A catalogue maker of drives sells to machine builders, who need a brushless AC servo motor with a terminal box for feed axes, indexing tables and belt drives. Buyers replace motors in the field, so it must fit existing flanges, couplings, cables and inverters. It bolts to a metal machine frame or to a gearbox whose oil may reach the shaft opening. It works among dust and coolant spray, must turn smoothly at creep speed, and is lifted in by one person.

The maker turns, mills, grinds, winds, paints and tests in house. Regional suppliers offer castings, mouldings, extrusions, pressings, forgings, sheet work, rubber and heat treatment.

| Need | Target or limit |
|---|---|
| Volume | 3,000 a year |
| Steady torque | 11.3 Nm at stall, held to 3000 rpm (3.5 kW) in a 40 °C room |
| Peak torque | 34 Nm for seconds |
| Top speed | 6000 rpm |
| Inverter | 400 V mains, 560 V link; 11 A steady, 52 A crest |
| Signals | two-pole resolver, 7 V 10 kHz, and winding overheat, on a 12-pin M23 socket |
| Power cable | 13 to 18 mm, Pg21 gland |
| Mounting | 142 mm square; spigot 130 j6 x 3.5; four 11 mm holes on a 165 mm circle |
| Shaft end | 24 k6 x 50, key 8 x 7 x 45, M8 centre thread |
| Shaft load | 1000 N sideways at mid-length; 400 N thrust at times |
| Bearing life | 15,000 h at 3000 rpm under the side load |
| Protection | IP64 |
| Room | 400 mm behind the mounting face with gland; 150 mm above the shaft, 85 mm to the sides and below |
| Mass | 17 kg at most |
| Factory cost | €350 |

## Design

**What the ratings ask**

The side load acts 25 mm out on the shaft end. With bearings centred 22 and 241 mm behind the mounting face, the front one carries 1000 × 266/219 = 1215 N and the rear one 215 N. The inverter's 11 A must give 11.3 Nm, so the winding needs 1.03 Nm/A. That means 88 V crest per 1000 rpm, or 528 V at 6000 rpm, just under the 560 V link.

**1. A neck behind the flange**

The mounting bolts sit at 82.5 mm radius. A body that fills the 142 mm square has corners at 84.5 mm and would cover them. A slimmer body would free the bolts but shrink the stator. I keep the full body and set it back behind a 42 mm neck, whose diagonal flats leave 19 mm from bolt centre to wall.

**2. Magnets and iron sized for torque**

The stator is 120 mm across with a 66 mm bore, 90 mm long. At 11.3 Nm the shear in the gap is 11.3/(2π × 0.033² × 0.09) = 18 kPa, reasonable without forced air. Ferrite magnets are cheaper, but with about a third of the flux they need roughly three times the stack. That adds 180 mm, and only 43 mm is free behind the gland. So the rotor carries neodymium arcs, 4 mm thick.

Eighteen slots and six poles cog every 20°. A skewed stack would cancel this but makes winding awkward. Three rows of magnets, each stepped by 6.7°, do much the same with a straight stack, which serves the cost aim.

**3. Heat leaves through fins and flange**

At stall the copper loses 1.5 × 11² × 0.77 Ω × 1.47 (hot) = 205 W; at 3000 rpm I estimate 250 W, plus 130 W in iron and seals. A fan would help, but it clogs in dust and costs money. The housing is a finned tube in 6063 aluminium. In cast iron its 2.3 kg would become 6 kg and take the motor past its 17 kg limit.

A cast housing would need draft: 1° over 173 mm is 3 mm a side. An extrusion has none, and needs only sawing, boring, tapping and one reamed hole. This choice serves the cost aim most.

The stack is 0.2 mm larger than its bore and is shrunk in. With both at 110 °C about 0.08 mm of grip remains, so no key is needed at that heat. Near 170 °C the grip is gone, and a loose stack could turn and tear its live leads. So a 5 mm pin through the housing stands in a notch along the stack. At 39 Nm it would carry 39/0.059 = 660 N, or 34 MPa in shear, against about 100 MPa at yield. High-temperature retaining compound holds it and seals its hole. The notch takes 2.5 of the 11 mm of iron behind one slot, which the test for smooth turning has to cover.

**4. A rotor that holds at 6000 rpm**

A mild steel sleeve is pressed 0.04 mm tight on the C45 shaft. Counting only the 2 mm of wall inside its lightening holes, the pressure is 27 MPa and the fit holds about 400 Nm at a friction of 0.1. A keyway would only unbalance it.

Each magnet pulls outward with 0.0235 × 0.029 × 628² = 270 N. Glue holds it, and a 0.4 mm glass band works at about 22 MPa if it carries the magnets alone; such tape bears several hundred. The running gap outside the band is 0.6 mm. Aluminium plates close the ends and give metal to drill for balance.

**5. One bearing fixed, one floating**

The front 6206 takes thrust both ways. Seated directly in aluminium it would loosen by about 62 × 11×10⁻⁶ × 80 = 0.05 mm when hot, so it sits in a steel insert. The rear 6204 floats with 0.02 mm play, about 0.06 mm when hot. A wave spring preloads it with 185 N, and an O-ring stops its race creeping.

At the output keyway the shaft sees about 19 MPa in bending and 14 MPa in torsion at peak, before notch effects. Tripled for notches, they make √(57² + 3 × 42²) = 92 MPa. C45 bears about 250 MPa in reversed bending, so it is ample.

**6. Keeping oil and spray out**

The shaft seal's main lip faces outward, towards gearbox oil, with a dust lip behind it. At 6000 rpm the land runs at 9.4 m/s, so the land is hardened and ground and the seal is FKM. O-rings close the three round joints and the gland adaptor.

**7. Connections at the rear**

A gland pointing up would stand about 48 mm above a box that already reaches 135 mm over the shaft. It points backwards instead and ends 357 mm behind the mounting face. A box on the finned housing would need a pad cut into the profile, so it stands on the cast rear shield.

Gland and adaptor are 19 mm clear. A 17 mm gland would be 1 mm too tight for the thickest cable, and an 18 mm adaptor would leave it no play.

The joint between box and lid slopes 20°. The cable wall is high enough for its fittings, while the studs stand clear of the low rim, open to wires and tools.

Phase leads of 2.5 mm² pass through a grommet and up a duct to three collared M4 studs. Signal leads meet on a plug-in strip under the rear cover. Three thermistors on the winding trip at 150 °C. Nothing needs a slip ring: the resolver feeds its own rotor.

**8. A resolver that can be zeroed**

A frameless resolver sits behind the rear bearing, its rotor keyed to the shaft tail. Three cleats hold its stator, so it can be turned and then clamped.

**Making**

- Housing: extruded, sawn, bored, tapped, reamed for the stator pin.
- Shields, rear cover and terminal box: A356, gravity die cast, which suits thick hubs and walls; a sand core forms the neck.
- Lid: A380, pressure die cast.
- Laminations: 180 of 0.5 mm electrical steel, from a progressive die.
- Shaft, sleeve, balancing plates, bearing insert, cleats, resolver washer, gland adaptor: turned; the shaft is also hardened at the seal land and ground.
- Slot liners: PPSU film, cut and creased. Wedges: glass-filled PPS strip.
- Rating plate: laser-cut aluminium. Box and lid gaskets: die cut.
- Bought: magnets, wire, bearings, seals, spring, resolver, terminal board, connectors, gland and fasteners.

**Assembly and service**

1. Bond the stack, line the slots, wind, wedge, lace and impregnate.
2. Heat the housing to 180 °C and drop the stator against its shoulder, its notch in line with the pin's hole. Once it is cool, bond in the pin.
3. Build, band and balance the rotor, then press on the rear bearing.
4. Fit insert, front bearing, rotor and seal to the front shield.
5. Screw on the rear shield with the leads passed through.
6. Lower the rotor in on a guide, because the magnets pull hard. The front screws enter beside the neck and are driven through the mounting holes.
7. Fit the resolver, lock the rotor with direct current, turn the resolver to zero and clamp it.
8. Fit box, connections, cover and lid; test.

For service, two M5 threads jack the rear cover off its O-ring and expose resolver and plugs.

**Check against the brief**

| Target | Verdict |
|---|---|
| 11.3 Nm to 3000 rpm | At stall, to be tested. At 3000 rpm, missed on 11 A: an estimated 130 W of iron and seal losses takes 130/314 = 0.4 Nm and leaves about 10.9. The winding is estimated near 140 °C, only 10 K under the trip; above 3000 rpm steady torque falls. The coils need 28 turns or more of slightly thicker wire instead of 27: 11 × 1.03 × 28/27 − 0.4 = 11.3 Nm has no margin for higher losses or for hot magnets, which lose about 0.1% of their flux per kelvin, so a hot run at 3000 rpm must settle the number. As 28 turns make 548 V at 6000 rpm and 29 already 567 V, the buyer must first say whether his inverters can weaken the field there, or whether 10.9 Nm at best will do |
| 34 Nm peak | To be tested; 52 A crest gives 38 Nm (39 with 28 turns) before the teeth saturate |
| 6000 rpm | To be tested; only 32 V is left there, 12 V with 28 turns, so little torque; more turns need a weakened field |
| Inverter, signals | Inverter: missed at 3000 rpm, where 11 A falls short as above. Signals: met, with the 7 V, 10 kHz resolver on six of the socket's 12 pins and the thermistors on two; the buyer must still give the pin order of his cables |
| Power cable | Met: gland and adaptor are 19 mm clear, 1 mm more than the thickest cable. This thins the adaptor's wall to 2 mm at the thread relief; that end is to be tested |
| Mounting, shaft end | Met: 142 mm square, spigot 130 x 3.5, four 11 mm holes on 165 mm; shaft 24 x 50, key 8 x 7 x 45, M8 |
| Shaft load | Met: 19 MPa in bending, 92 of about 250 MPa with torsion and notches; the 400 N thrust is held both ways by a bearing rated at about 11 kN static |
| Bearing life | Met by calculation: (19.5/1.215)³ million turns = 23,000 h. With 400 N pulling outward all the time, on top of the spring's 185 N, about 9,000 h. So 15,000 h allows that thrust for a third of the time, and the buyer must say if this is enough. Grease life at the hot rear bearing is to be tested |
| IP64 | To be tested, including the seal against gearbox oil, the seal running dry at top speed and the stator pin's hole |
| Room | Met: 357 behind, 135 above, 73 to the side, 71 below |
| Mass | 14 to 15 kg estimated; to be weighed |
| Smooth turning | To be tested |
| €350 | Not costed; parts must be quoted and work timed before release. Extruded housing and straight stack serve it |
| 3,000 a year | 540,000 laminations a year suit the die chosen; the hours for winding and banding are to be worked out |

One hazard is open and one trade-off remains. The stator's shrink fit would let go near 170 °C, so the thermistor trip must stay connected. Were it bridged or switched off in the inverter, only the pin would keep the loose stator from turning and tearing its live leads, and nothing would save the winding from the heat. The buyer has yet to confirm that his inverters always stop the motor on this signal. The front screws are driven 8° off their axis and need a ball-end driver.

Open point, not yet in the model that follows:

- 28 turns or more: release waits for the hot run and the buyer's answer.

design.py (build123d, millimetres) builds the pieces and their assembly, and ends with product, the parts list, where each made piece names the folder of its shop programs. Its other words: bodies: what moves as one, the first standing still; joins: how the copies of a body hold; joints: a tree, each at 0 in the pose drawn; cables: drawn only; order: each copy with the way it comes from, and how far; show: about six seconds of the product at work; yearly: how many are made in a year; spec: the ratings, loads, sizes and flows of such a product; drives: what moves each axis. Part 1 of 2:

FILE: design.py
"""Brushless AC servo motor, 142 flange: six poles, 11.3 Nm, 6000 rpm, resolver, terminal box."""
from math import atan2, cos, degrees, radians, sin, tan

from build123d import *


# ---------------------------------------------------------------- frame
# Round pieces are drawn with z along the shaft, y up, and their front face at z = 0.
FRAME, CORNER_D = 142, 169
AXIS_H = FRAME / 2
CAST_DRAFT, CORE_DRAFT = 1, 2  # the outside of shields and cover leans by the draft
CAST_FILLET, SMALL_FILLET = 2, 1.6
LEAD_IN = 0.5
TIE_PCD, TIE_D, TIE_HOLE, TIE_LENGTH = 152, 6, 6.6, 20
REGISTER_D, REGISTER_L, REGISTER_BORE, REGISTER_PLAY = 124, 8, 112, 0.09
CORD, CORD_GAP, GROOVE_W = 2, 1.6, 2.7  # O-rings squeezed by a fifth
GASKET_T, GASKET_GAP = 1, 0.8  # flat gaskets between machined faces, free and fitted
LID_GASKET_T, LID_GASKET_GAP = 2, 1.25  # sponge between the cast rims of box and lid, soft enough for two screws to close all round

# Front shield: IEC 60072 flange FF165, spigot 130 j6
FLANGE_T, FLANGE_R = 10, 9
SPIGOT_D, SPIGOT_H = 130, 3.5
MOUNT_PCD, MOUNT_HOLE = 165, 11
NECK_L, NECK_D, NECK_FLATS, NECK_FILLET, RIB_T = 42, 133, 127, 2, 6.5
PLATE_T = 10
RECESS_D, RECESS_DEPTH = 118, 2
FRONT_HUB_D, SEAL_LIP_D = 84, 43
SEAL_D, SEAL_W, SEAL_TIGHT, SEAL_LIP_AT = 47, 7, 0.2, 2.5
INSERT_D, INSERT_L, INSERT_LIP, INSERT_LIP_D, INSERT_SHRINK = 72, 25, 3, 55, 0.08
INSERT_SEAT_OVER = 0.03  # shrinking in closes the seat by 0.02, which leaves it at 62 H6
INSERT_CLIP = (75, 2.5, 2.65)  # DIN 472: groove, ring, groove width
Z_INSERT = -11
Z_INSERT_END = Z_INSERT - INSERT_L
FRONT_HUB_END = Z_INSERT_END - 7

# Housing
HOUSING_L, TUBE_D, RAIL_W = 173, 136, 13
FINS = [(18.5, 4), (32, 2.8), (44.5, 2.8)]  # distance from the middle, thickness
FIN_R = 0.8
LAND_FROM = 23  # the middle fins are widened to here under the rating plate
HOUSING_BORE, TIE_THREAD, TIE_DRILLED = 118, 14, 18
LABEL_L, LABEL_W, LABEL_T, LABEL_CORNER, LABEL_AT = 79, 60, 0.5, 1, 47
LABEL_PITCH, LABEL_HOLE = (73, 52), 2.4

# Rear shield
REAR_L, PAD_W, PAD_H = 47, 72, 3
REAR_WALL, REAR_ROOM_D, REAR_HUB_D, REAR_HUB_H, REAR_LIP_D = 7, 128, 70, 3, 39
TIE_SEAT, TIE_POCKET = 10, 11
GROMMET_AT, GROMMET_L, GROMMET_W, EARTH_AT = 46.5, 27, 13, -48  # a window that lets the stator's lugs and plug through
RACE_CORD_GAP = 1.78  # the floating bearing's O-ring is squeezed by only a ninth, so that the spring slides the race
DUCT_D, DUCT_DEPTH, DUCT_BORE, DUCT_L, DUCT_PLAY = 30, 15, 23, 5, 0.3  # way for the leads into the box
BOX_SCREW_PITCH = (54, 27)

# Rear cover
COVER_L, COVER_EDGE, COVER_BOSS_D, COVER_BOSS_H = 14, 3, 116, 5.5
COVER_PCD, COVER_ANGLE, COVER_POCKET = 150, 31.5, 10  # the screws' pockets notch the rounded edge
COVER_HOLE, COVER_SEAT = 5.5, 6
JACK_PCD, JACK_ANGLE, JACK_D = 146, 57, 5  # two threads in which the cover's own screws push it off
COVER_REGISTER_D, COVER_BORE, COVER_WALL, COVER_POCKET_TO = 130, 122, 3.5, 68

# Stations along the shaft, from the flange face
Z_PLATE = -FLANGE_T - NECK_L
Z_HOUSING = Z_PLATE - PLATE_T
Z_REAR = Z_HOUSING - HOUSING_L
Z_COVER = Z_REAR - REAR_L

# ---------------------------------------------------------------- stator
STATOR_D, STATOR_BORE = 120, 66
STATOR_SHRINK = 0.2
STACK_L, LAMINATION_T, SLOTS = 90, 0.5, 18
LAMINATIONS = round(STACK_L / LAMINATION_T)
Z_STACK = -103
NOTCH_W, NOTCH_DEPTH = 5.4, 2.5  # by which the stacking and shrinking fixtures clock the stack, and in which the stator pin stands
PIN_D, PIN_L, PIN_TIP, Z_PIN = 5, 10, 57.8, -171  # the tip's radius clears the notch's floor; behind the rating plate
SLOT_PITCH = 360 / SLOTS
TOOTH_W, SLOT_MOUTH, SLOT_CORNER = 6.5, 2.5, 1.5
SLOT_TOP, WEDGE_T, SLOT_FLOOR = 34.5, 1.5, 49  # radii of a slot's shoulders and floor
FILM_T, CUFF = 0.25, 3  # the liner, and how far it stands out of the stack
LIP_R, LINER_MOUTH, WEDGE_PLAY, WEDGE_BEVEL = 0.5, 2.2, 0.05, 0.2  # its lips fold in over the wedge: 3 of creepage from copper to iron
WEDGE_FROM = SLOT_TOP + FILM_T
COPPER_FROM = WEDGE_FROM + WEDGE_T
COIL_SPAN, COILS = 3, SLOTS // 2
HEAD_INNER, HEAD_OUTER, HEAD_W, HEAD_FROM, HEAD_H = 40, 52.5, 7, 10, 15  # end winding
BARRIER_FROM, BARRIER_H, BARRIER_ARC, BARRIER_TUCK = 8, 18, 36, 90  # phase insulation; degrees along a coil's back and round its nose
LACING_T, LACING_W = 0.4, 9
PTC_D, PTC_L = 3, 8

# ---------------------------------------------------------------- rotor
# Shaft end: IEC 60072, 24 k6 x 50, key DIN 6885 A, centre thread DIN 332 M8
SHAFT_D, SHAFT_L = 24, 50
KEY, KEYWAY_DEPTH, KEY_AT, KEY_ANGLE = (8, 7, 45), 4, 26.5, 15
KEY_TIGHT = 0.03  # keyways P9
END_TAP, END_THREAD, END_DRILLED, CENTRE_RIM = 8, 25, 30, 1
SEAL_LAND_D, SEAL_LAND_L, SEAL_LEAD_D, SEAL_LEAD_ANGLE = 29.9, 10, 27.3, 25  # DIN 3760: 30 h11, which the bearing passes over, and its lead-in
COLLAR_D, CORE_SEAT_D, BACK_COLLAR_D = 36, 32, 26
TAIL_TAP, TAIL_THREAD, TAIL_DRILLED, TAIL_SHORT = 5, 18.5, 22, 0.5
TAIL_HOLE, TAIL_FREE = 5.5, 6  # the thread begins deep in the tail, so that the screw has length to stretch
FRONT_BEARING, REAR_BEARING = (30, 62, 16), (20, 47, 14)  # 6206 and 6204
BEARING_TIGHT, BEARING_FLOAT, CORE_TIGHT = 0.01, 0.02, 0.04  # fits
SHAFT_CLIP, BORE_CLIP = (28.6, 1.5, 1.6), (65, 2, 2.15)  # DIN 471, DIN 472: groove, ring, groove width
SPRING_H, SPRING_T, SPRING_TURNS, SPRING_D, SPRING_BORE, WAVES, SPRING_BITE = 4.3, 0.5, 3, 46.5, 40.5, 3, 0.2
ROTOR_D, LIGHTENING_D, LIGHTENING_PCD = 64, 8, 44
POLES, MAGNET_ROWS, MAGNET_T, MAGNET_ARC, BAND_T, BALANCE_T = 6, 3, 4, 50, 0.4, 4
GLUE_PLAY, MAGNET_BED, MAGNET_GAP = 0.1, 0.1, 0.25  # epoxy in round seats, under the magnets and at their ends
MAGNET_L, MAGNET_R = STACK_L / MAGNET_ROWS, ROTOR_D / 2 - MAGNET_T
SLEEVE_D, SLEEVE_L = 2 * (MAGNET_R - MAGNET_BED), STACK_L + (MAGNET_ROWS + 1) * MAGNET_GAP
BALANCE_D, BALANCE_BORE = ROTOR_D - GLUE_PLAY, CORE_SEAT_D + GLUE_PLAY
Z_SLEEVE = Z_STACK + (SLEEVE_L - STACK_L) / 2
Z_FRONT_BEARING = Z_INSERT - INSERT_LIP
Z_REAR_BEARING = Z_REAR + 1

# Size 21 frameless resolver
RESOLVER_D, RESOLVER_L, RESOLVER_BODY_L, RESOLVER_CAP_D = 52.4, 26, 16, 47
RESOLVER_ROTOR_D, RESOLVER_BORE, RESOLVER_GAP, RESOLVER_PLAY = 32, 12.7, 0.3, 0.04
TAIL_KEY, TAIL_KEYWAY_DEPTH, RESOLVER_KEYWAY_DEPTH, RESOLVER_KEY_PLAY = (3, 3, 18), 1.8, 1.4, 0.02  # DIN 6885 A
Z_RESOLVER = -257
CLEAT_PCD, CLEAT_D, CLEAT_T, CLEAT_FOOT_D, CLEAT_FOOT, CLEAT_HOLE = 60, 12, 2.5, 7, 1.5, 3.4
CLEAT_GAP = 0.2  # under the foot, so that the brim bears on the resolver first
WASHER_D, WASHER_T = 20, 3
Z_CLEAT = Z_RESOLVER - RESOLVER_BODY_L + CLEAT_FOOT

# Plug-in strip under the rear cover, where the leads of socket, resolver and thermistors meet
STRIP_AT, STRIP_SIZE, STRIP_FLOOR, STRIP_SCREWS, STRIP_EAR_D, STRIP_ROW = 48, (14, 24, 12), 4, 33, 9, 3.2
PLUG_PITCH, PLUG_T, PLUG_L, PLUG_PLAY, PLUG_KEY = 2.5, 5, 13, 0.1, 1.2
LATCH_W, LATCH_T, LATCH_AT, LATCH_BARB = 3, 0.8, 5, 0.5

# ---------------------------------------------------------------- terminal box, drawn with z up from its underside
BOX_PAD_H = 0.7  # machined pad under the floor
BOX_X, BOX_Z = -255, FRAME + PAD_H + GASKET_GAP + BOX_PAD_H
BOX_W, BOX_R, BOX_EDGE, BOX_H, BOX_DRAFT = 92.6, 4, 2, 50, 1
ENTRY_X, ENTRY_LIFT, ENTRY_Y, ENTRY_Z = -53.5, 1.5, 22, 25.5  # the wall that carries the fittings
SEAT_Z, SLOPE = 31.8, 20
BOX_WALL, BOX_FLOOR, POST_D, POST_H = 3.1, 4, 10, 12
DUCT_X = Z_REAR - REAR_L / 2 - BOX_X
BOARD_X, BOARD_SIZE, BOARD_SCREWS, BOARD_SEAT = 29, (20, 64, 9), 52, 6
STUD_PITCH, STUD_H, STUD_FLATS, STUD_ROOT, STUD_COLLAR = 14, 14, 8, 5, 3
EARTH_POST = (DUCT_X, -33)
LUG_T, LUG_L, LUG_BARREL, LOCK_T, NUT_H, WAVE_T = 0.8, 14, 4.4, 0.8, 3.2, 0.5
LID_W, LID_RIM, LID_BODY_W, LID_TOP, LID_EDGE, LID_DRAFT = 95, 5, 91.5, 59.5, 2.5, 1
LID_SCREW_AT, LID_SCALLOP, LID_BOSS_D, LID_BOSS_H, LID_HOLE = 43, 6.5, 8.6, 1.7, 4.5
LID_WALL, LID_LIP_H, LID_LIP_PLAY, SPOT_D, SPOT_DEPTH = 3, 4, 0.3, 5, 1.2
LID_LIP_LEAD, LID_GASKET_OPENING = 0.6, 88.2  # the gasket's sides stand 0.5 clear of the lip at its widest
LID_FOOT_D, LID_GASKET_NOTCH, LID_GASKET_WEB = 7, 7.4, 3.1  # the lid stands on a foot round each screw, and the gasket passes inside it
LID_SCREWS = [(LID_SCREW_AT, -LID_SCREW_AT), (-LID_SCREW_AT, LID_SCREW_AT)]

# Fittings: Pg21 gland on an M25 x 1.5 adaptor, M23 x 1 signal socket
ENTRY_THREAD, ENTRY_PITCH, ENTRY_STUB, ADAPTOR_BORE, RELIEF_W, RELIEF_D = 25, 1.5, 9, 19, 3, 23
ENTRY_SEAL_D = RELIEF_D + 2 * CORD_GAP  # an O-ring lies in each thread relief
ADAPTOR_COLLAR_D, ADAPTOR_COLLAR, KNURL_D, KNURL_L = 39, 3.5, 32, 5
EXTENSION_D, EXTENSION_L, PG21, PG_PITCH = 34.5, 14.5, 28.3, 1.588
SOCKET_FLANGE, SOCKET_FLANGE_T, SOCKET_SCREWS, SOCKET_D, SOCKET_L = 26, 2.5, 19.8, 23, 25
SOCKET_HOLE, SOCKET_BACK, SOCKET_SCREW_HOLE = 20, 14, 2.8

TAP_DRILL = {2: 1.6, 2.5: 2.05, 3: 2.5, 4: 3.3, 5: 4.2, 6: 5, 8: 6.8}
PITCH = {2: 0.4, 2.5: 0.45, 3: 0.5, 4: 0.7, 5: 0.8, 6: 1, 8: 1.25}
BLIND = {2: (5.5, 6.5), 2.5: (6, 7.2), 3: (7.5, 9.5), 4: (8.5, 11), 5: (12, 15)}  # thread and drilled depth of blind holes
POST_BLIND, LID_BLIND = (7.5, 9.6), (9, 11.5)
UP = (Align.CENTER, Align.CENTER, Align.MIN)
DOWN = (Align.CENTER, Align.CENTER, Align.MAX)
FLIP = Rot(180, 0, 0)


# ================================================================ shared features
def polar(radius, angle):
    return radius * cos(radians(angle)), radius * sin(radians(angle))


def ring_of(pcd, count=4, start=45):
    return [polar(pcd / 2, start + k * 360 / count) for k in range(count)]


def lean(height, angle):
    return height * tan(radians(angle))


def turned(points):
    """A solid of revolution about z from its half section: (r, z), or (r, z, radius) at a rounded corner."""
    with BuildPart() as solid:
        with BuildSketch(Plane.XZ) as section:
            Polygon(*[p[:2] for p in points], align=None)
            for r, z, radius in (p for p in points if len(p) == 3):
                fillet(section.vertices().sort_by_distance((r, z))[0], radius)
        revolve(axis=Axis.Z)
    return solid.part


def ring(outside, bore, length, outer_break=0.0, inner_break=0.0):
    """A tube from z = 0 down, with its edges broken."""
    with BuildPart() as tube:
        with BuildSketch():
            Circle(outside / 2)
            Circle(bore / 2, mode=Mode.SUBTRACT)
        extrude(amount=-length)
        for d, size in ((outside, outer_break), (bore, inner_break)):
            if size:
                chamfer([e for e in tube.edges().filter_by(GeomType.CIRCLE) if abs(e.radius - d / 2) < 1e-4], size)
    return tube.part


def tapped(d, thread, drilled):
    """The room of a blind tapped hole from z = 0 down, with the drill's point."""
    core = TAP_DRILL[d] / 2
    return turned([(0, 0), (d / 2, 0), (d / 2, -thread), (core, -thread), (core, -drilled), (0, -drilled - lean(core, 20))])


def register_profile(d, face, way):
    """The outside of a register with its O-ring groove, from the joint face to the tip."""
    r, root, middle = (d - REGISTER_PLAY) / 2, d / 2 - CORD_GAP, REGISTER_L / 2
    steps = [(r, 0), (r, middle - GROOVE_W / 2), (root, middle - GROOVE_W / 2), (root, middle + GROOVE_W / 2),
             (r, middle + GROOVE_W / 2), (r, REGISTER_L - LEAD_IN), (r - LEAD_IN, REGISTER_L)]
    return [(radius, face + way * z) for radius, z in steps]


def frame_outline(inset=0.0):
    """The body's section: a square with its corners turned off."""
    with BuildSketch() as outline:
        Rectangle(FRAME - 2 * inset, FRAME - 2 * inset)
        Circle(CORNER_D / 2 - inset, mode=Mode.INTERSECT)
    return outline.sketch


# ================================================================ front shield
def front_shield_body():
    """Flange, ribbed neck and rear plate, solid."""
    with BuildPart() as body:
        with BuildSketch(Plane.XY.offset(-FLANGE_T)):
            RectangleRounded(FRAME, FRAME, FLANGE_R)
        extrude(amount=FLANGE_T, taper=CAST_DRAFT)
        with BuildSketch(Plane.XY.offset(Z_PLATE)):
            Circle(NECK_D / 2)
            Rectangle(NECK_FLATS, NECK_FLATS, rotation=45, mode=Mode.INTERSECT)
        extrude(amount=NECK_L)
        with BuildSketch(Plane.XY.offset(Z_PLATE)):
            add(frame_outline())
        extrude(amount=-PLATE_T, taper=CAST_DRAFT)
        roots = [e for z in (Z_PLATE, -FLANGE_T) for e in body.edges().filter_by_position(Axis.Z, z, z)]
        fillet([e for e in roots if Vector(e.center().X, e.center().Y).length < NECK_D / 2 + 1], NECK_FILLET)
        with BuildSketch(Plane.XY.offset(Z_PLATE)) as ribs:
            Circle(NECK_D / 2)
            Rectangle(FRAME, RIB_T)
            Rectangle(RIB_T, FRAME)
            fillet([v for v in ribs.vertices() if max(abs(v.X), abs(v.Y)) < NECK_D / 2], SMALL_FILLET)
            Rectangle(NECK_FLATS, NECK_FLATS, rotation=45, mode=Mode.INTERSECT)
        extrude(amount=NECK_L)
    return body.part


def front_room():
    """The cast hollow round the bearing hub, from the flange's back to the register's mouth."""
    hub_end, mouth = FRONT_HUB_END, Z_HOUSING - REGISTER_L
    hub_root = FRONT_HUB_D / 2 + lean(-FLANGE_T - hub_end, CORE_DRAFT)
    wall_root = REGISTER_BORE / 2 - lean(-FLANGE_T - mouth, CORE_DRAFT)
    return turned([(0, hub_end), (FRONT_HUB_D / 2, hub_end), (hub_root, -FLANGE_T, CAST_FILLET), (wall_root, -FLANGE_T, CAST_FILLET), (REGISTER_BORE / 2, mouth), (0, mouth)])


# The face inside the spigot and the lip seal's seat, from the front
FACE_RECESS = [(RECESS_D / 2, SPIGOT_H), (RECESS_D / 2 - 2, -RECESS_DEPTH), (SEAL_D / 2 + LEAD_IN, -RECESS_DEPTH), (SEAL_D / 2, -RECESS_DEPTH - LEAD_IN),
               (SEAL_D / 2, -RECESS_DEPTH - SEAL_W), (SEAL_LIP_D / 2, -RECESS_DEPTH - SEAL_W)]


def make_front_shield():
    with BuildPart() as shield:
        add(front_shield_body())
        add(turned([(0, 0), (SPIGOT_D / 2, 0), (SPIGOT_D / 2, SPIGOT_H - LEAD_IN), (SPIGOT_D / 2 - LEAD_IN, SPIGOT_H), (0, SPIGOT_H)]))
        add(turned([(0, Z_HOUSING), *register_profile(REGISTER_D, Z_HOUSING, -1), (0, Z_HOUSING - REGISTER_L)]))
        add(front_room(), mode=Mode.SUBTRACT)
        add(turned([(0, SPIGOT_H), *FACE_RECESS, (SEAL_LIP_D / 2, Z_INSERT), (INSERT_D / 2, Z_INSERT), (INSERT_D / 2, FRONT_HUB_END + LEAD_IN),
                    (INSERT_D / 2 + LEAD_IN, FRONT_HUB_END), (0, FRONT_HUB_END)]), mode=Mode.SUBTRACT)
        with Locations((0, 0, Z_INSERT_END)):
            Cylinder(INSERT_CLIP[0] / 2, INSERT_CLIP[2], align=DOWN, mode=Mode.SUBTRACT)
        with Locations(*ring_of(MOUNT_PCD)):
            Cylinder(MOUNT_HOLE / 2, FLANGE_T, align=DOWN, mode=Mode.SUBTRACT)
        with Locations((0, 0, Z_PLATE)), Locations(*ring_of(TIE_PCD)):
            Cylinder(TIE_HOLE / 2, PLATE_T, align=DOWN, mode=Mode.SUBTRACT)
    return shield.part


def make_bearing_insert():
    # Steel seat of the fixed bearing; bored oversize and shrunk in behind a circlip, not cast in and bored in place
    outer, seat, groove = (INSERT_D + INSERT_SHRINK) / 2, (FRONT_BEARING[1] + INSERT_SEAT_OVER) / 2, BORE_CLIP[0] / 2
    clip = -INSERT_LIP - FRONT_BEARING[2]
    return turned([(INSERT_LIP_D / 2, 0), (outer - LEAD_IN, 0), (outer, -LEAD_IN), (outer, -INSERT_L + LEAD_IN), (outer - LEAD_IN, -INSERT_L),
                   (seat + LEAD_IN, -INSERT_L), (seat, -INSERT_L + LEAD_IN), (seat, clip - BORE_CLIP[2]), (groove, clip - BORE_CLIP[2]), (groove, clip),
                   (seat, clip), (seat, -INSERT_LIP), (INSERT_LIP_D / 2, -INSERT_LIP)])


# ================================================================ housing
def housing_section():
    """The extrusion's outline: a tube with six fins a side and a screw rail in each corner."""
    with BuildSketch() as section:
        Circle(TUBE_D / 2)
        for turn in (45, -45):
            Rectangle(CORNER_D + 2, RAIL_W, rotation=turn)
        Circle(CORNER_D / 2, mode=Mode.INTERSECT)
        for at, thickness in FINS:
            with Locations((0, at), (0, -at)):
                Rectangle(FRAME, thickness)
            with Locations((at, 0), (-at, 0)):
                Rectangle(thickness, FRAME)
        land = FINS[1][0] - LAND_FROM
        with Locations((0, LAND_FROM + land / 2), (0, -LAND_FROM - land / 2)):
            Rectangle(FRAME / 2, land, align=(Align.MIN, Align.CENTER))
        fillet(section.vertices(), FIN_R)
    return section.sketch


STACK_SEAT = Z_STACK - STACK_L - Z_HOUSING
LABEL_HOLES = [(s * LABEL_PITCH[0] / 2, t * LABEL_PITCH[1] / 2) for s in (-1, 1) for t in (-1, 1)]
LABEL_FACE = Plane((FRAME / 2, 0, -LABEL_AT), x_dir=(0, 0, -1), z_dir=(1, 0, 0))
PIN_SEAT = Plane((PIN_TIP, 0, Z_PIN - Z_HOUSING), x_dir=(0, 0, -1), z_dir=(1, 0, 0))


def make_housing():
    register, depth = REGISTER_D / 2, REGISTER_L + 1
    with BuildPart() as housing:
        extrude(housing_section(), amount=HOUSING_L, dir=(0, 0, -1))
        # Registers at both ends, and the stator's seat with its shoulder
        add(turned([(0, 0), (register + LEAD_IN, 0), (register, -2 * LEAD_IN), (register, -depth), (STATOR_D / 2 + LEAD_IN, -depth), (STATOR_D / 2, -depth - LEAD_IN),
                    (STATOR_D / 2, STACK_SEAT), (HOUSING_BORE / 2, STACK_SEAT), (HOUSING_BORE / 2, depth - HOUSING_L), (register, depth - HOUSING_L),
                    (register, 2 * LEAD_IN - HOUSING_L), (register + LEAD_IN, -HOUSING_L), (0, -HOUSING_L)]), mode=Mode.SUBTRACT)
        with Locations(Plane.XY, Plane((0, 0, -HOUSING_L), z_dir=(0, 0, -1))), Locations(*ring_of(TIE_PCD)):
            add(tapped(TIE_D, TIE_THREAD, TIE_DRILLED), mode=Mode.SUBTRACT)
        with Locations(LABEL_FACE), Locations(*LABEL_HOLES):
            add(tapped(2, *BLIND[2]), mode=Mode.SUBTRACT)
        with Locations(PIN_SEAT):  # through the wall between two fins
            Cylinder(PIN_D / 2, PIN_L + 1, align=UP, mode=Mode.SUBTRACT)
    return housing.part


def make_rating_plate():
    with BuildPart() as plate:
        with BuildSketch():
            RectangleRounded(LABEL_L, LABEL_W, LABEL_CORNER)
            with Locations(*LABEL_HOLES):
                Circle(LABEL_HOLE / 2, mode=Mode.SUBTRACT)
        extrude(amount=LABEL_T)
    return plate.part


# ================================================================ rear shield and cover
PAD_FACE = Plane((0, FRAME / 2 + PAD_H, -REAR_L / 2), x_dir=(1, 0, 0), z_dir=(0, 1, 0))
BOX_SCREWS = [(s * BOX_SCREW_PITCH[0] / 2, t * BOX_SCREW_PITCH[1] / 2) for s in (-1, 1) for t in (-1, 1)]
COVER_SCREWS = ring_of(COVER_PCD, 4, COVER_ANGLE)
JACKS = ring_of(JACK_PCD, 2, JACK_ANGLE)
CLEATS = ring_of(CLEAT_PCD, 3, 30)
STRIP_FIXINGS = [(STRIP_AT, s * STRIP_SCREWS / 2) for s in (-1, 1)]
COVER_INSET = lean(REAR_L, CAST_DRAFT)
REAR_RACE = Z_REAR_BEARING - Z_REAR - REAR_BEARING[2] / 2  # middle of the bearing
SPRING_SEAT = Z_REAR_BEARING - Z_REAR - REAR_BEARING[2] - SPRING_H
RESOLVER_SEAT, REAR_HUB_END = Z_RESOLVER - Z_REAR, Z_CLEAT + CLEAT_GAP - Z_REAR


def rear_shield_body(stock=0.0):
    """The outside with the pad for the terminal box, solid; stock lies on both ends and on the pad."""
    length, wider = REAR_L + 2 * stock, lean(stock, CAST_DRAFT)
    top, slope = FRAME / 2 + PAD_H + 1.5 * stock, lean(length, CAST_DRAFT) * bool(stock)
    with BuildPart() as body:
        with BuildSketch(Plane.XY.offset(stock)):
            add(frame_outline(-wider))
        extrude(amount=-length, taper=CAST_DRAFT)
        for z, inset, height in ((stock, -wider, top), (stock - length, lean(length, CAST_DRAFT) - wider, top - slope)):
            with BuildSketch(Plane.XY.offset(z)):
                Rectangle(PAD_W - 2 * inset, height, align=(Align.CENTER, Align.MIN))
        loft(ruled=True)
        fillet([e for e in body.edges() if e.length > REAR_L - 1 and abs(abs(e.center().X) - PAD_W / 2) < 1 and abs(e.center().Y - FRAME / 2) < 1], SMALL_FILLET)
    return body.part


def rear_room():
    """The cast hollow round the hub, open to the rear."""
    hub_root = REAR_HUB_D / 2 + lean(-REAR_WALL - REAR_HUB_END, CORE_DRAFT)
    wall_root = REAR_ROOM_D / 2 - lean(REAR_L - REAR_WALL, CORE_DRAFT)
    return turned([(0, REAR_HUB_END), (REAR_HUB_D / 2, REAR_HUB_END), (hub_root, -REAR_WALL, CAST_FILLET), (wall_root, -REAR_WALL, CAST_FILLET), (REAR_ROOM_D / 2, -REAR_L), (0, -REAR_L)])


REAR_RECESS = [(REAR_HUB_D / 2 - 3, REAR_HUB_H), (REAR_HUB_D / 2 - 2, 0, CAST_FILLET), (REGISTER_BORE / 2 + LEAD_IN, 0, CAST_FILLET), (REGISTER_BORE / 2 + 1, REGISTER_L)]


def make_rear_shield():
    seat, groove, pocket, mouth = (REAR_BEARING[1] + BEARING_FLOAT) / 2, REAR_BEARING[1] / 2 + RACE_CORD_GAP, (RESOLVER_D + RESOLVER_PLAY) / 2, COVER_REGISTER_D / 2
    with BuildPart() as shield:
        add(rear_shield_body())
        add(turned([(0, 0), *register_profile(REGISTER_D, 0, 1), (0, REGISTER_L)]))
        add(turned([(0, REGISTER_L), (0, REAR_HUB_H), *REAR_RECESS]), mode=Mode.SUBTRACT)
        add(rear_room(), mode=Mode.SUBTRACT)
        # Seats of the floating bearing, its O-ring and spring, and the resolver
        add(turned([(0, REAR_HUB_H), (seat + LEAD_IN, REAR_HUB_H), (seat, REAR_HUB_H - LEAD_IN), (seat, REAR_RACE + GROOVE_W / 2), (groove, REAR_RACE + GROOVE_W / 2),
                    (groove, REAR_RACE - GROOVE_W / 2), (seat, REAR_RACE - GROOVE_W / 2), (seat, SPRING_SEAT), (REAR_LIP_D / 2, SPRING_SEAT), (REAR_LIP_D / 2, RESOLVER_SEAT),
                    (pocket, RESOLVER_SEAT), (pocket, REAR_HUB_END + LEAD_IN), (pocket + LEAD_IN, REAR_HUB_END), (0, REAR_HUB_END)]), mode=Mode.SUBTRACT)
        add(turned([(0, REGISTER_L + 1 - REAR_L), (mouth, REGISTER_L + 1 - REAR_L), (mouth, 2 * LEAD_IN - REAR_L), (mouth + LEAD_IN, -REAR_L), (0, -REAR_L)]), mode=Mode.SUBTRACT)
        with Locations(Plane((0, 0, -REAR_L), z_dir=(0, 0, -1))), Locations(*ring_of(TIE_PCD)):
            CounterBoreHole(TIE_HOLE / 2, TIE_POCKET / 2, REAR_L - TIE_SEAT, REAR_L)
        with Locations(*[(x, y, -REAR_L) for x, y in COVER_SCREWS]):
            add(tapped(5, *BLIND[5]), rotation=(180, 0, 0), mode=Mode.SUBTRACT)
        with Locations(*[(x, y, REAR_HUB_END) for x, y in CLEATS]):
            add(tapped(3, *BLIND[3]), rotation=(180, 0, 0), mode=Mode.SUBTRACT)
        with BuildSketch(), Locations((0, GROMMET_AT)):
            SlotOverall(GROMMET_L, GROMMET_W)
        extrude(amount=-REAR_WALL, mode=Mode.SUBTRACT)
        with Locations((EARTH_AT, 0), *STRIP_FIXINGS):  # M4 for the earth lead and the plug-in strip
            Cylinder(2, REAR_WALL, align=DOWN, mode=Mode.SUBTRACT)
        with Locations(PAD_FACE):
            Cylinder(DUCT_D / 2, DUCT_DEPTH, align=DOWN, mode=Mode.SUBTRACT)
            with Locations(*BOX_SCREWS):
                add(tapped(4, *BLIND[4]), mode=Mode.SUBTRACT)
    return shield.part


def rear_cover_body():
    """The cover's shell behind the joint face, with the two corners that have no jacking thread cored out."""
    floor = COVER_WALL - COVER_L
    with BuildPart() as cover:
        extrude(frame_outline(COVER_INSET), amount=COVER_L, dir=(0, 0, -1), taper=1.5)
        fillet(cover.edges().group_by(Axis.Z)[0], COVER_EDGE)
        with BuildSketch(Plane.XY.offset(-COVER_L)):
            Circle(COVER_BOSS_D / 2)
        extrude(amount=-COVER_BOSS_H, taper=3)
        fillet([e for e in cover.edges(Select.LAST).filter_by(GeomType.CIRCLE) if abs(e.radius - COVER_BOSS_D / 2) < 1], 1.5)
        inner = COVER_BOSS_D / 2 - COVER_WALL
        add(turned([(0, 0), (COVER_BORE / 2, 0), (COVER_BORE / 2 - LEAD_IN, floor, CAST_FILLET), (inner, floor, CAST_FILLET),
                    (inner - LEAD_IN, floor - COVER_BOSS_H, CAST_FILLET), (0, floor - COVER_BOSS_H)]), mode=Mode.SUBTRACT)
        with BuildSketch() as pocket:
            add(frame_outline(COVER_INSET + COVER_WALL))
            Polygon((0, 0), polar(FRAME, COVER_ANGLE), polar(FRAME, COVER_POCKET_TO), align=None, mode=Mode.INTERSECT)
            Circle(COVER_REGISTER_D / 2 + 2, mode=Mode.SUBTRACT)
            with Locations(COVER_SCREWS[0]):
                Circle(COVER_POCKET / 2 + COVER_WALL + 2, mode=Mode.SUBTRACT)
            fillet(pocket.vertices(), 2.2)
        with BuildPart(mode=Mode.PRIVATE) as core:
            extrude(pocket.sketch, amount=floor, dir=(0, 0, 1), taper=3)
            fillet(core.edges().group_by(Axis.Z)[0], SMALL_FILLET)
        with PolarLocations(0, 2, start_angle=90):
            add(core.part, mode=Mode.SUBTRACT)
    return cover.part


def make_rear_cover():
    with BuildPart() as cover:
        add(rear_cover_body())
        add(turned([(COVER_BORE / 2, 0), *register_profile(COVER_REGISTER_D, 0, 1), (COVER_BORE / 2 + LEAD_IN, REGISTER_L)]))
        for places, d in ((COVER_SCREWS, COVER_HOLE), (JACKS, JACK_D)):
            with Locations(*[Pos(x, y, -COVER_L) * FLIP for x, y in places]):
                CounterBoreHole(d / 2, COVER_POCKET / 2, COVER_L - COVER_SEAT, COVER_L)
    return cover.part


# ================================================================ stator
def slot_half(radius):
    """Half the width of a slot between parallel teeth."""
    return lean(radius, SLOT_PITCH / 2) - TOOTH_W / 2 / cos(radians(SLOT_PITCH / 2))


def slot_section(start, inset=0.0, shoulder=0.0):
    """The slot on +x from a radius to its floor, less a lining; shoulder rounds the corners at that radius."""
    floor, side = SLOT_FLOOR - inset, inset / cos(radians(SLOT_PITCH / 2))
    with BuildSketch() as slot:
        Polygon((start, side - slot_half(start)), (floor, side - slot_half(floor)), (floor, slot_half(floor) - side), (start, slot_half(start) - side), align=None)
        fillet(slot.vertices().group_by(Axis.X)[-1], SLOT_CORNER - inset)
        if shoulder:
            fillet(slot.vertices().group_by(Axis.X)[0], shoulder - inset)
    return slot.sketch


def lamination_blank():
    with BuildSketch() as blank:
        Circle((STATOR_D + STATOR_SHRINK) / 2)
        with Locations((STATOR_D / 2 - NOTCH_DEPTH, 0)):
            Rectangle(NOTCH_W, NOTCH_W, align=(Align.MIN, Align.CENTER), mode=Mode.SUBTRACT)
    return blank.sketch


def make_lamination():
    with BuildPart() as lamination:
        with BuildSketch():
            add(lamination_blank())
            Circle(STATOR_BORE / 2, mode=Mode.SUBTRACT)
            with PolarLocations(0, SLOTS):
                add(slot_section(SLOT_TOP), mode=Mode.SUBTRACT)
                Rectangle(SLOT_TOP, SLOT_MOUTH, align=(Align.MIN, Align.CENTER), mode=Mode.SUBTRACT)
        extrude(amount=-LAMINATION_T)
    return lamination.part


def make_slot_liner():
    """It lines floor, flanks and both tooth tips, and leaves the mouth open for winding."""
    with BuildPart() as liner:
        with BuildSketch(Plane.XY.offset(CUFF)):
            add(slot_section(SLOT_TOP, 0, LIP_R))
            add(slot_section(WEDGE_FROM, FILM_T, LIP_R), mode=Mode.SUBTRACT)
            Rectangle(COPPER_FROM, LINER_MOUTH, align=(Align.MIN, Align.CENTER), mode=Mode.SUBTRACT)
        extrude(amount=-STACK_L - 2 * CUFF)
    return liner.part


# The wedge slides in between the coil and the liner's lips, and touches no iron
WEDGE_FLANK = [(r, slot_half(r) - FILM_T - WEDGE_PLAY - bevel) for r, bevel in ((WEDGE_FROM, WEDGE_BEVEL), (WEDGE_FROM + WEDGE_BEVEL, 0), (COPPER_FROM, 0))]
WEDGE = [(r, -half) for r, half in WEDGE_FLANK] + WEDGE_FLANK[::-1]


def make_slot_wedge():
    with BuildPart() as wedge:
        with BuildSketch(Plane.XY.offset(CUFF)):
            Polygon(*WEDGE, align=None)
        extrude(amount=-STACK_L - 2 * CUFF)
    return wedge.part


def head_arc():
    """The middle line of a coil's end: it winds outward, so that each coil laps over the next."""
    span = COIL_SPAN * SLOT_PITCH
    return Edge.make_three_point_arc(polar(HEAD_INNER, 0), polar((HEAD_INNER + HEAD_OUTER) / 2, span / 2), polar(HEAD_OUTER, span))


def make_coil():
    # 27 turns of 350, two 0.9 wires in hand: 108 g of copper, 0.77 ohm between lines; drawn as their envelope with its resin
    span = COIL_SPAN * SLOT_PITCH
    with BuildPart() as coil:
        for angle, radius in ((0, HEAD_INNER), (span, HEAD_OUTER)):
            side = Plane.XY.rotated((0, 0, angle))
            with BuildSketch(side.offset(CUFF)) as bar:
                add(slot_section(COPPER_FROM, FILM_T))
            extrude(amount=-CUFF - STACK_L / 2)
            with BuildSketch(side.offset(BARRIER_FROM)) as knee, Locations((radius, 0)):
                Circle(HEAD_W / 2 - 0.2)
            extrude(amount=HEAD_FROM - BARRIER_FROM)
            loft([bar.sketch.face(), knee.sketch.face()], ruled=True)
        with BuildSketch(Plane.XY.offset(HEAD_FROM)):
            SlotArc(head_arc(), HEAD_W)
        extrude(amount=HEAD_H)
        fillet(coil.edges().group_by(Axis.Z)[-1], 2.5)
        mirror(about=Plane.XY.offset(-STACK_L / 2))
    return coil.part


def make_phase_barrier():
    """Tape round the nose of a coil's end and along its back, as far as the coil of the other phase laps over it."""
    arc, off = head_arc(), (HEAD_W + FILM_T) / 2
    centre, nose = arc.arc_center, arc.position_at(0)
    start = degrees(atan2(nose.Y - centre.Y, nose.X - centre.X))
    with BuildPart() as barrier:
        with BuildSketch():
            with BuildLine():
                CenterArc(nose, off, start - BARRIER_TUCK, BARRIER_TUCK)
                CenterArc(centre, arc.radius + off, start, BARRIER_ARC)
            trace(line_width=FILM_T)
        extrude(amount=BARRIER_H, dir=(0, 0, 1))
    return barrier.part


def make_lacing():
    return ring(2 * (HEAD_OUTER + LACING_T) + HEAD_W, 2 * HEAD_OUTER + HEAD_W, LACING_W)


def make_thermistor():
    with BuildPart() as bead:
        Box(PTC_D, PTC_L, PTC_D, align=DOWN)
        fillet(bead.edges().group_by(Axis.Z)[0], 1)
    return bead.part


# ================================================================ rotor
Z_CORE_SEAT = Z_SLEEVE + BALANCE_T
Z_SEAT_END = Z_SLEEVE - SLEEVE_L - BALANCE_T - 2 * LEAD_IN
Z_TAIL = Z_RESOLVER - RESOLVER_L + TAIL_SHORT
SEAL_LEAD_L = lean((SEAL_LAND_D - SEAL_LEAD_D) / 2, 90 - SEAL_LEAD_ANGLE)
# Diameter, front end and rear end of each step of the shaft
SHAFT_STEPS = [
    (SHAFT_D, SHAFT_L, 0),
    (SEAL_LAND_D, 0, -SEAL_LAND_L),
    (FRONT_BEARING[0] + BEARING_TIGHT, -SEAL_LAND_L, Z_FRONT_BEARING - FRONT_BEARING[2]),
    (COLLAR_D, Z_FRONT_BEARING - FRONT_BEARING[2], Z_CORE_SEAT),
    (CORE_SEAT_D + CORE_TIGHT, Z_CORE_SEAT, Z_SEAT_END),
    (BACK_COLLAR_D, Z_SEAT_END, Z_REAR_BEARING),
    (REAR_BEARING[0] + BEARING_TIGHT, Z_REAR_BEARING, Z_RESOLVER),
    (RESOLVER_BORE - 0.02, Z_RESOLVER, Z_TAIL),
]
KEYWAYS = [(KEY, KEY_AT, SHAFT_D / 2 - KEYWAY_DEPTH), (TAIL_KEY, Z_RESOLVER - RESOLVER_L / 2, RESOLVER_BORE / 2 - TAIL_KEYWAY_DEPTH)]  # key, its middle, the floor


def key_seat(at, floor):
    return Plane((floor, 0, at), x_dir=(0, 0, 1), z_dir=(1, 0, 0))


def make_shaft():
    outline = [(0, SHAFT_L)]
    for d, front, rear in SHAFT_STEPS:  # each seat has a lead-in at the end that its piece comes from
        r = d / 2
        if d == SHAFT_D:
            outline += [(r - LEAD_IN, front), (r, front - LEAD_IN), (r, rear)]
        elif d == SEAL_LAND_D:
            outline += [(SEAL_LEAD_D / 2, front), (r, front - SEAL_LEAD_L), (r, rear)]
        elif front > Z_CORE_SEAT:  # the seal's land leads the front bearing on
            outline += [(r, front), (r, rear)]
        else:
            outline += [(r, front), (r, rear + LEAD_IN), (r - LEAD_IN, rear)]
    with BuildPart() as shaft:
        add(turned([*outline, (0, Z_TAIL)]))
        with Locations((0, 0, Z_FRONT_BEARING + SHAFT_CLIP[2])):
            add(ring(COLLAR_D, SHAFT_CLIP[0], SHAFT_CLIP[2]), mode=Mode.SUBTRACT)
        for (width, height, length), at, floor in KEYWAYS:
            with BuildSketch(key_seat(at, floor)):
                SlotOverall(length, width - KEY_TIGHT)
            extrude(amount=height, mode=Mode.SUBTRACT)
        for end, d, depths in ((Pos(0, 0, SHAFT_L), END_TAP, (END_THREAD, END_DRILLED)), (Pos(0, 0, Z_TAIL) * FLIP, TAIL_TAP, (TAIL_THREAD, TAIL_DRILLED))):
            with Locations(end):  # a tapped centre hole
                add(tapped(d, *depths), mode=Mode.SUBTRACT)
                Cone(0, d / 2 + CENTRE_RIM, lean(d / 2 + CENTRE_RIM, 60), align=DOWN, mode=Mode.SUBTRACT)
        with Locations((0, 0, Z_TAIL)):
            Cylinder(TAIL_HOLE / 2, TAIL_FREE, align=UP, mode=Mode.SUBTRACT)
    return shaft.part


LIGHTENING = ring_of(LIGHTENING_PCD, POLES, 30)


def make_rotor_sleeve():
    """The press fit alone carries the torque, so the rotor is even all round; the holes clock it on the press and in the magnets' jig."""
    with BuildPart() as sleeve:
        add(ring(SLEEVE_D, CORE_SEAT_D, SLEEVE_L, LEAD_IN, LEAD_IN))
        with BuildSketch(), Locations(*LIGHTENING):
            Circle(LIGHTENING_D / 2)
        extrude(amount=-SLEEVE_L, mode=Mode.SUBTRACT)
    return sleeve.part


def make_balancing_plate():
    # Without the dimples that each rotor is given when it is balanced
    return ring(BALANCE_D, BALANCE_BORE, BALANCE_T, LEAD_IN, LEAD_IN)


def make_magnet():
    with BuildPart() as magnet:
        with BuildSketch(Plane.XZ), Locations((MAGNET_R, 0)):
            Rectangle(MAGNET_T, MAGNET_L, align=(Align.MIN, Align.MAX))
        revolve(axis=Axis.Z, revolution_arc=MAGNET_ARC)
    return magnet.part


def make_rotor_band():
    return ring(ROTOR_D + 2 * BAND_T, ROTOR_D, SLEEVE_L + BALANCE_T)


def make_resolver_washer():
    return ring(WASHER_D, TAIL_HOLE, WASHER_T, LEAD_IN)


def make_resolver_cleat():
    """Its brim bears on the resolver's shoulder; the screw tips it until its foot's far edge stands on the hub."""
    return turned([(CLEAT_HOLE / 2, 0), (CLEAT_FOOT_D / 2, 0), (CLEAT_FOOT_D / 2, -CLEAT_FOOT), (CLEAT_D / 2, -CLEAT_FOOT),
                   (CLEAT_D / 2, -CLEAT_FOOT - CLEAT_T), (CLEAT_HOLE / 2, -CLEAT_FOOT - CLEAT_T)])


# ================================================================ terminal box
def seat_height(x):
    return SEAT_Z - lean(x, SLOPE)


def seat_plane(lift=0.0):
    """The sloping joint of box and lid, raised by lift."""
    return Plane((0, 0, SEAT_Z + lift), x_dir=(cos(radians(SLOPE)), 0, -sin(radians(SLOPE))), z_dir=(sin(radians(SLOPE)), 0, cos(radians(SLOPE))))


STRETCH = 1 / cos(radians(SLOPE))
LID_LIFT = LID_GASKET_GAP * STRETCH
BOX_FIXINGS = [(DUCT_X + along, across) for across, along in BOX_SCREWS]
BOARD_POSTS = [(BOARD_X, s * BOARD_SCREWS / 2) for s in (-1, 1)]
SOCKET_HOLES = [(s * SOCKET_SCREWS / 2, t * SOCKET_SCREWS / 2) for s in (-1, 1) for t in (-1, 1)]
BOX_ROOM_W = BOX_W - 2 * BOX_WALL


def entry_face(y):
    return Plane((ENTRY_X, y, ENTRY_Z), x_dir=(0, -1, 0), z_dir=(-1, 0, 0))


def scalloped(width, corner, scallop, blend, stretch=1.0):
    """A rounded square that gives way to the lid's two screws."""
    with BuildSketch() as outline:
        RectangleRounded(width * stretch, width, corner)
        with Locations(*[(x * stretch, y) for x, y in LID_SCREWS]):
            Circle(scallop, mode=Mode.SUBTRACT)
        fillet([v for v in outline.vertices() if v.X * v.Y < 0], blend)
    return outline.sketch


def terminal_box_body(stock=0.0):
    """The box as cast, with stock on the entry wall, the pad and the pilot."""
    with BuildPart() as box:
        with BuildSketch():
            RectangleRounded(BOX_W, BOX_W, BOX_R)
        extrude(amount=BOX_H, taper=-BOX_DRAFT)
        fillet(box.edges().group_by(Axis.Z)[0], BOX_EDGE)
        foot, head = BOX_W / 2 + lean(ENTRY_LIFT, BOX_DRAFT), BOX_W / 2 + lean(BOX_H, BOX_DRAFT)
        with BuildSketch(Plane.YZ.offset(ENTRY_X - 2 * stock)):
            Polygon((-foot, ENTRY_LIFT), (foot, ENTRY_LIFT), (head, BOX_H), (-head, BOX_H), align=None)
        extrude(amount=2 * stock - ENTRY_X - BOX_W / 2 + BOX_R)
        if stock:
            split(bisect_by=Plane((ENTRY_X - stock, 0, 0), z_dir=(1, 0, lean(1, BOX_DRAFT))))
        split(bisect_by=seat_plane(), keep=Keep.BOTTOM)
        with BuildPart(mode=Mode.SUBTRACT) as room:
            with BuildSketch(Plane.XY.offset(BOX_FLOOR)):
                add(scalloped(BOX_ROOM_W, 2, LID_SCALLOP + 1, 2))
            extrude(amount=BOX_H, taper=-BOX_DRAFT)
            fillet(room.edges().group_by(Axis.Z)[0], 1.5)
        with BuildSketch(Plane.XY.offset(POST_H)), Locations(*BOARD_POSTS, EARTH_POST):
            Circle(POST_D / 2 - 0.5)
        extrude(amount=BOX_FLOOR - POST_H, taper=-3)
        fillet(box.edges(Select.LAST).filter_by(GeomType.CIRCLE).filter_by(lambda e: abs(e.radius - POST_D / 2) < 0.2), 1.5)
        with BuildSketch(), Locations((DUCT_X, 0)):
            RectangleRounded(REAR_L, PAD_W, 3)
        extrude(amount=BOX_PAD_H + stock, dir=(0, 0, -1), taper=20)
        # A pilot under the floor finds the shield's duct and guides the leads
        pilot = (DUCT_D - DUCT_PLAY) / 2
        with Locations((DUCT_X, 0)):
            add(turned([(0, 0), (pilot + 1.5 * stock, 0), (pilot + stock, LEAD_IN - DUCT_L), (pilot + stock - LEAD_IN, -DUCT_L), (0, -DUCT_L)]))
            add(turned([(0, BOX_FLOOR), (DUCT_BORE / 2 + 1.5, BOX_FLOOR), (DUCT_BORE / 2 + LEAD_IN, BOX_FLOOR - 1), (DUCT_BORE / 2, -DUCT_L), (0, -DUCT_L)]), mode=Mode.SUBTRACT)
    return box.part


def make_terminal_box():
    wall = -ENTRY_X - BOX_ROOM_W / 2
    with BuildPart() as box:
        add(terminal_box_body())
        with Locations(*BOX_FIXINGS):
            Cylinder(LID_HOLE / 2, 2 * BOX_FLOOR, mode=Mode.SUBTRACT)
        with Locations(*[(x, y, POST_H) for x, y in (*BOARD_POSTS, EARTH_POST)]):
            add(tapped(4, *POST_BLIND), mode=Mode.SUBTRACT)
        with Locations(*[(x, y, seat_height(x) - SPOT_DEPTH) for x, y in LID_SCREWS]):
            Cylinder(SPOT_D / 2, SPOT_D, align=UP, mode=Mode.SUBTRACT)
            add(tapped(4, *LID_BLIND), mode=Mode.SUBTRACT)
        with Locations(entry_face(-ENTRY_Y)):
            Cylinder(ENTRY_THREAD / 2, wall, align=DOWN, mode=Mode.SUBTRACT)
            add(turned([(0, 0), (ENTRY_SEAL_D / 2 + LEAD_IN, 0), (ENTRY_SEAL_D / 2, -LEAD_IN), (ENTRY_SEAL_D / 2, -RELIEF_W), (0, -RELIEF_W)]), mode=Mode.SUBTRACT)
        with Locations(entry_face(ENTRY_Y)):
            Cylinder(SOCKET_HOLE / 2, wall, align=DOWN, mode=Mode.SUBTRACT)
            with Locations(*SOCKET_HOLES):
                add(tapped(2.5, *BLIND[2.5]), mode=Mode.SUBTRACT)
    return box.part


def lid_boss_top(x):
    return seat_height(x) + LID_LIFT + LID_RIM + LID_BOSS_H


def lid_body():
    """The wedge-shaped lid as cast."""
    low = seat_height(LID_W / 2) - LID_LIP_H
    lip_w = BOX_ROOM_W - 2 * LID_LIP_PLAY
    with BuildPart() as lid:
        with BuildSketch(Plane.XY.offset(low)):
            add(scalloped(LID_BODY_W, LID_EDGE + 1.5, LID_SCALLOP, LID_EDGE + 1))
        extrude(amount=LID_TOP - low, taper=LID_DRAFT)
        fillet(lid.edges().group_by(Axis.Z)[-1], LID_EDGE)
        split(bisect_by=seat_plane(LID_LIFT), keep=Keep.TOP)
        with BuildPart() as rim:
            for lift, width in ((LID_LIFT, LID_W), (LID_LIFT + LID_RIM, LID_W - 0.3)):
                with BuildSketch(seat_plane(lift)):
                    RectangleRounded(width * STRETCH, width, BOX_R)
            loft(ruled=True)
            fillet(rim.faces().sort_by(Axis(seat_plane().origin, seat_plane().z_dir))[-1].edges(), 1.2)
        with BuildPart():  # a seat for each screw
            for x, y in LID_SCREWS:
                with BuildSketch(Plane.XY.offset(lid_boss_top(x))), Locations((x, y)):
                    Circle(LID_BOSS_D / 2 - 0.3)
                extrude(amount=-LID_RIM, taper=-LID_DRAFT)
        with BuildPart():  # the feet, which bear the screws' pull and set the gasket's gap
            for x, y in LID_SCREWS:
                with BuildSketch(Plane.XY.offset(lid_boss_top(x) - LID_RIM)), Locations((x, y)):
                    Circle(LID_FOOT_D / 2)
                extrude(amount=-LID_RIM, taper=LID_DRAFT)
            split(bisect_by=seat_plane(), keep=Keep.TOP)
        with BuildPart() as lip:  # the lip that locates the lid in the box
            with BuildSketch(Plane.XY.offset(low - 1)):
                add(scalloped(lip_w, 2, LID_SCALLOP + 1 + LID_LIP_PLAY, 2))
            extrude(amount=LID_TOP, taper=-LID_DRAFT)
            split(bisect_by=seat_plane(LID_LIFT), keep=Keep.BOTTOM)
            split(bisect_by=seat_plane(LID_LIFT - LID_LIP_H), keep=Keep.TOP)
            chamfer(lip.faces().filter_by(seat_plane()).sort_by(Axis.Z)[0].edges(), LID_LIP_LEAD)
        with BuildPart(mode=Mode.SUBTRACT) as room:
            with BuildSketch(Plane.XY.offset(low - 1)):
                add(scalloped(lip_w - 3, 3, LID_SCALLOP + LID_WALL, 3))
            extrude(amount=LID_TOP - LID_WALL - low + 1, taper=1.5)
            fillet(room.edges().group_by(Axis.Z)[-1], 1.2)
    return lid.part


def make_lid():
    with BuildPart() as lid:
        add(lid_body())
        with Locations(*[(x, y, lid_boss_top(x)) for x, y in LID_SCREWS]):
            Cylinder(LID_HOLE / 2, 2 * LID_RIM, align=DOWN, mode=Mode.SUBTRACT)
    return lid.part

def make_lid_gasket():
    """It is bonded to the lid, round the lip, and comes off with it."""
    width = LID_W - 0.6
    with BuildPart() as gasket:
        with BuildSketch():
            RectangleRounded(width * STRETCH, width, BOX_R)
            add(scalloped(LID_GASKET_OPENING, 2, LID_GASKET_NOTCH / 2 + LID_GASKET_WEB, 2, STRETCH), mode=Mode.SUBTRACT)
            for (x, y), turn in zip(LID_SCREWS, (-45, 135)):  # open to the corner round each foot
                with Locations(Pos(x * STRETCH, y) * Rot(0, 0, turn) * Pos(LID_GASKET_NOTCH, 0)):
                    SlotCenterToCenter(2 * LID_GASKET_NOTCH, LID_GASKET_NOTCH, mode=Mode.SUBTRACT)
        extrude(amount=LID_GASKET_T)
    return gasket.part


def make_box_gasket():
    with BuildPart() as gasket:
        with BuildSketch():
            RectangleRounded(PAD_W - 2, REAR_L - 1, 2)
            Circle(DUCT_D / 2, mode=Mode.SUBTRACT)
            with Locations(*BOX_SCREWS):
                Circle(LID_HOLE / 2, mode=Mode.SUBTRACT)
        extrude(amount=GASKET_T)
    return gasket.part


ADAPTOR_L = ADAPTOR_COLLAR + KNURL_L


def make_gland_adaptor():
    """An M25 x 1.5 stub at each end of a collar and a knurled grip; z = 0 bears on the box."""
    thread, relief, bore, tip = ENTRY_THREAD / 2, RELIEF_D / 2, ADAPTOR_BORE / 2, ADAPTOR_L + ENTRY_STUB
    return turned([(bore, -ENTRY_STUB), (thread - 1, -ENTRY_STUB), (thread, 1 - ENTRY_STUB), (thread, -RELIEF_W), (relief, -RELIEF_W), (relief, 0),
                   (ADAPTOR_COLLAR_D / 2, 0), (ADAPTOR_COLLAR_D / 2, ADAPTOR_COLLAR - LEAD_IN), (ADAPTOR_COLLAR_D / 2 - LEAD_IN, ADAPTOR_COLLAR),
                   (KNURL_D / 2, ADAPTOR_COLLAR), (KNURL_D / 2, ADAPTOR_L), (relief, ADAPTOR_L), (relief, ADAPTOR_L + RELIEF_W), (thread, ADAPTOR_L + RELIEF_W),
                   (thread, tip - 1), (thread - 1, tip), (bore, tip)])


# ================================================================ bought parts
def make_extension():
    """Enlarger, M25 x 1.5 inside with a seat for an O-ring, to Pg21 inside."""
    r = EXTENSION_D / 2
    return turned([(ENTRY_THREAD / 2, RELIEF_W), (ENTRY_SEAL_D / 2, RELIEF_W), (ENTRY_SEAL_D / 2, LEAD_IN), (ENTRY_SEAL_D / 2 + LEAD_IN, 0), (r - LEAD_IN, 0), (r, LEAD_IN), (r, EXTENSION_L - LEAD_IN), (r - LEAD_IN, EXTENSION_L),
                   (PG21 / 2, EXTENSION_L), (PG21 / 2, ENTRY_STUB), (ENTRY_THREAD / 2, ENTRY_STUB)])


GLAND_STUB = 5


def make_gland():
    """Pg21 gland: stub, hexagon, waist, thread and domed cap nut; z = 0 is the hexagon's shoulder."""
    hexagon, waist_d, waist_to, cap_from, cap_to, cap_d, bore = 6, 26, 8.5, 10.5, 25, 30, 19
    with BuildPart() as gland:
        add(turned([(0, -GLAND_STUB), (PG21 / 2, -GLAND_STUB), (PG21 / 2, 0), (waist_d / 2, 0), (waist_d / 2, waist_to), (PG21 / 2, waist_to), (PG21 / 2, cap_from),
                    (cap_d / 2, cap_from), (cap_d / 2, cap_to, 4), (0, cap_to)]))
        for start, flats, corners in ((0, 34, 37), (14.5, cap_d + 1, 34)):
            with BuildPart() as grip:  # its corners are turned off and bevelled
                with BuildSketch(Plane.XY.offset(start)):
                    Circle(corners / 2)
                extrude(amount=hexagon)
                chamfer(grip.edges().filter_by(GeomType.CIRCLE), 1)
                with BuildSketch(Plane.XY.offset(start)):
                    RegularPolygon(flats / 2, 6, major_radius=False, rotation=15)
                extrude(amount=hexagon, mode=Mode.INTERSECT)
        Hole(bore / 2)
    return gland.part


def socket_foot():
    with BuildSketch() as foot:
        RectangleRounded(SOCKET_FLANGE, SOCKET_FLANGE, 3)
        with Locations(*SOCKET_HOLES):
            Circle(SOCKET_SCREW_HOLE / 2, mode=Mode.SUBTRACT)
    return foot.sketch


def make_socket_gasket():
    with BuildPart() as gasket:
        extrude(socket_foot(), amount=GASKET_T)
        Hole(SOCKET_HOLE / 2)
    return gasket.part


def make_socket():
    """M23 socket: square foot, threaded barrel with twelve pins, and the contact carrier that reaches into the box."""
    r, neck, floor = SOCKET_D / 2, 9, 14
    with BuildPart() as socket:
        extrude(socket_foot(), amount=SOCKET_FLANGE_T)
        Cylinder(SOCKET_HOLE / 2 - 0.1, SOCKET_BACK, align=DOWN)
        add(turned([(0, 0), (r - 0.5, 0), (r - 0.5, neck), (r, neck), (r, 10.5), (r - 0.6, 10.5), (r - 0.6, 12), (r, 12), (r, 13.5), (r - 0.4, 13.5), (r - 0.4, 17), (r, 17.5),
                    (r, SOCKET_L - 0.7), (r - 0.7, SOCKET_L), (r - 1.7, SOCKET_L), (r - 1.7, floor), (0, floor)]))
        with Locations(*[(x, y, floor) for x, y in ring_of(13, 9) + ring_of(5, 3)]):
            Cylinder(0.5, 7, align=UP)
        with Locations((0, r - 1.7, floor)):  # its key
            Box(2, 2, SOCKET_L - floor - 1, align=UP)
    return socket.part


STUDS = [k * STUD_PITCH for k in (-1, 0, 1)]


def make_terminal_stud():
    """The board's brass stud: its hexagon is moulded in, and stands out as the collar that the lug is clamped on."""
    with BuildPart() as stud:
        with BuildSketch(Plane.XY.offset(-STUD_ROOT)):
            RegularPolygon(STUD_FLATS / 2, 6, major_radius=False)
        extrude(amount=STUD_ROOT + STUD_COLLAR)
        Cylinder(2, STUD_H, align=UP)
    return stud.part


def make_terminal_board():
    with BuildPart() as board:
        Box(*BOARD_SIZE, align=UP)
        fillet(board.edges().filter_by(Axis.Z), 2)
        with Locations(*[(0, k * STUD_PITCH / 2, BOARD_SIZE[2]) for k in (-3, -1, 1, 3)]):
            Box(BOARD_SIZE[0], 1.5, STUD_H + 1, align=UP)
        with Locations(*[(0, y, BOARD_SIZE[2]) for y in STUDS]):
            add(make_terminal_stud(), mode=Mode.SUBTRACT)
        with Locations(*[(0, y, BOARD_SIZE[2]) for _, y in BOARD_POSTS]):
            CounterBoreHole(LID_HOLE / 2, 4, BOARD_SIZE[2] - BOARD_SEAT, BOARD_SIZE[2])
    return board.part


def make_lug():
    """Ring terminal for M4; the wire leaves toward +x."""
    with BuildPart() as lug:
        with BuildSketch():
            Circle(4)
            Rectangle(LUG_L - 4, LUG_BARREL - 1, align=(Align.MIN, Align.CENTER))
            Circle(2.15, mode=Mode.SUBTRACT)
        extrude(amount=LUG_T)
        with BuildSketch(Plane.YZ.offset(LUG_L)), Locations((0, LUG_BARREL / 2)):
            Circle(LUG_BARREL / 2)
        extrude(amount=-7)
    return lug.part


def make_lock_washer():
    """DIN 6797 A 4.3, pressed flat: its teeth bite into the casting."""
    with BuildPart() as washer:
        with BuildSketch():
            Circle(4)
            Circle(2.15, mode=Mode.SUBTRACT)
            with PolarLocations(4, 8):
                Rectangle(1.6, 1, mode=Mode.SUBTRACT)
        extrude(amount=LOCK_T)
    return washer.part
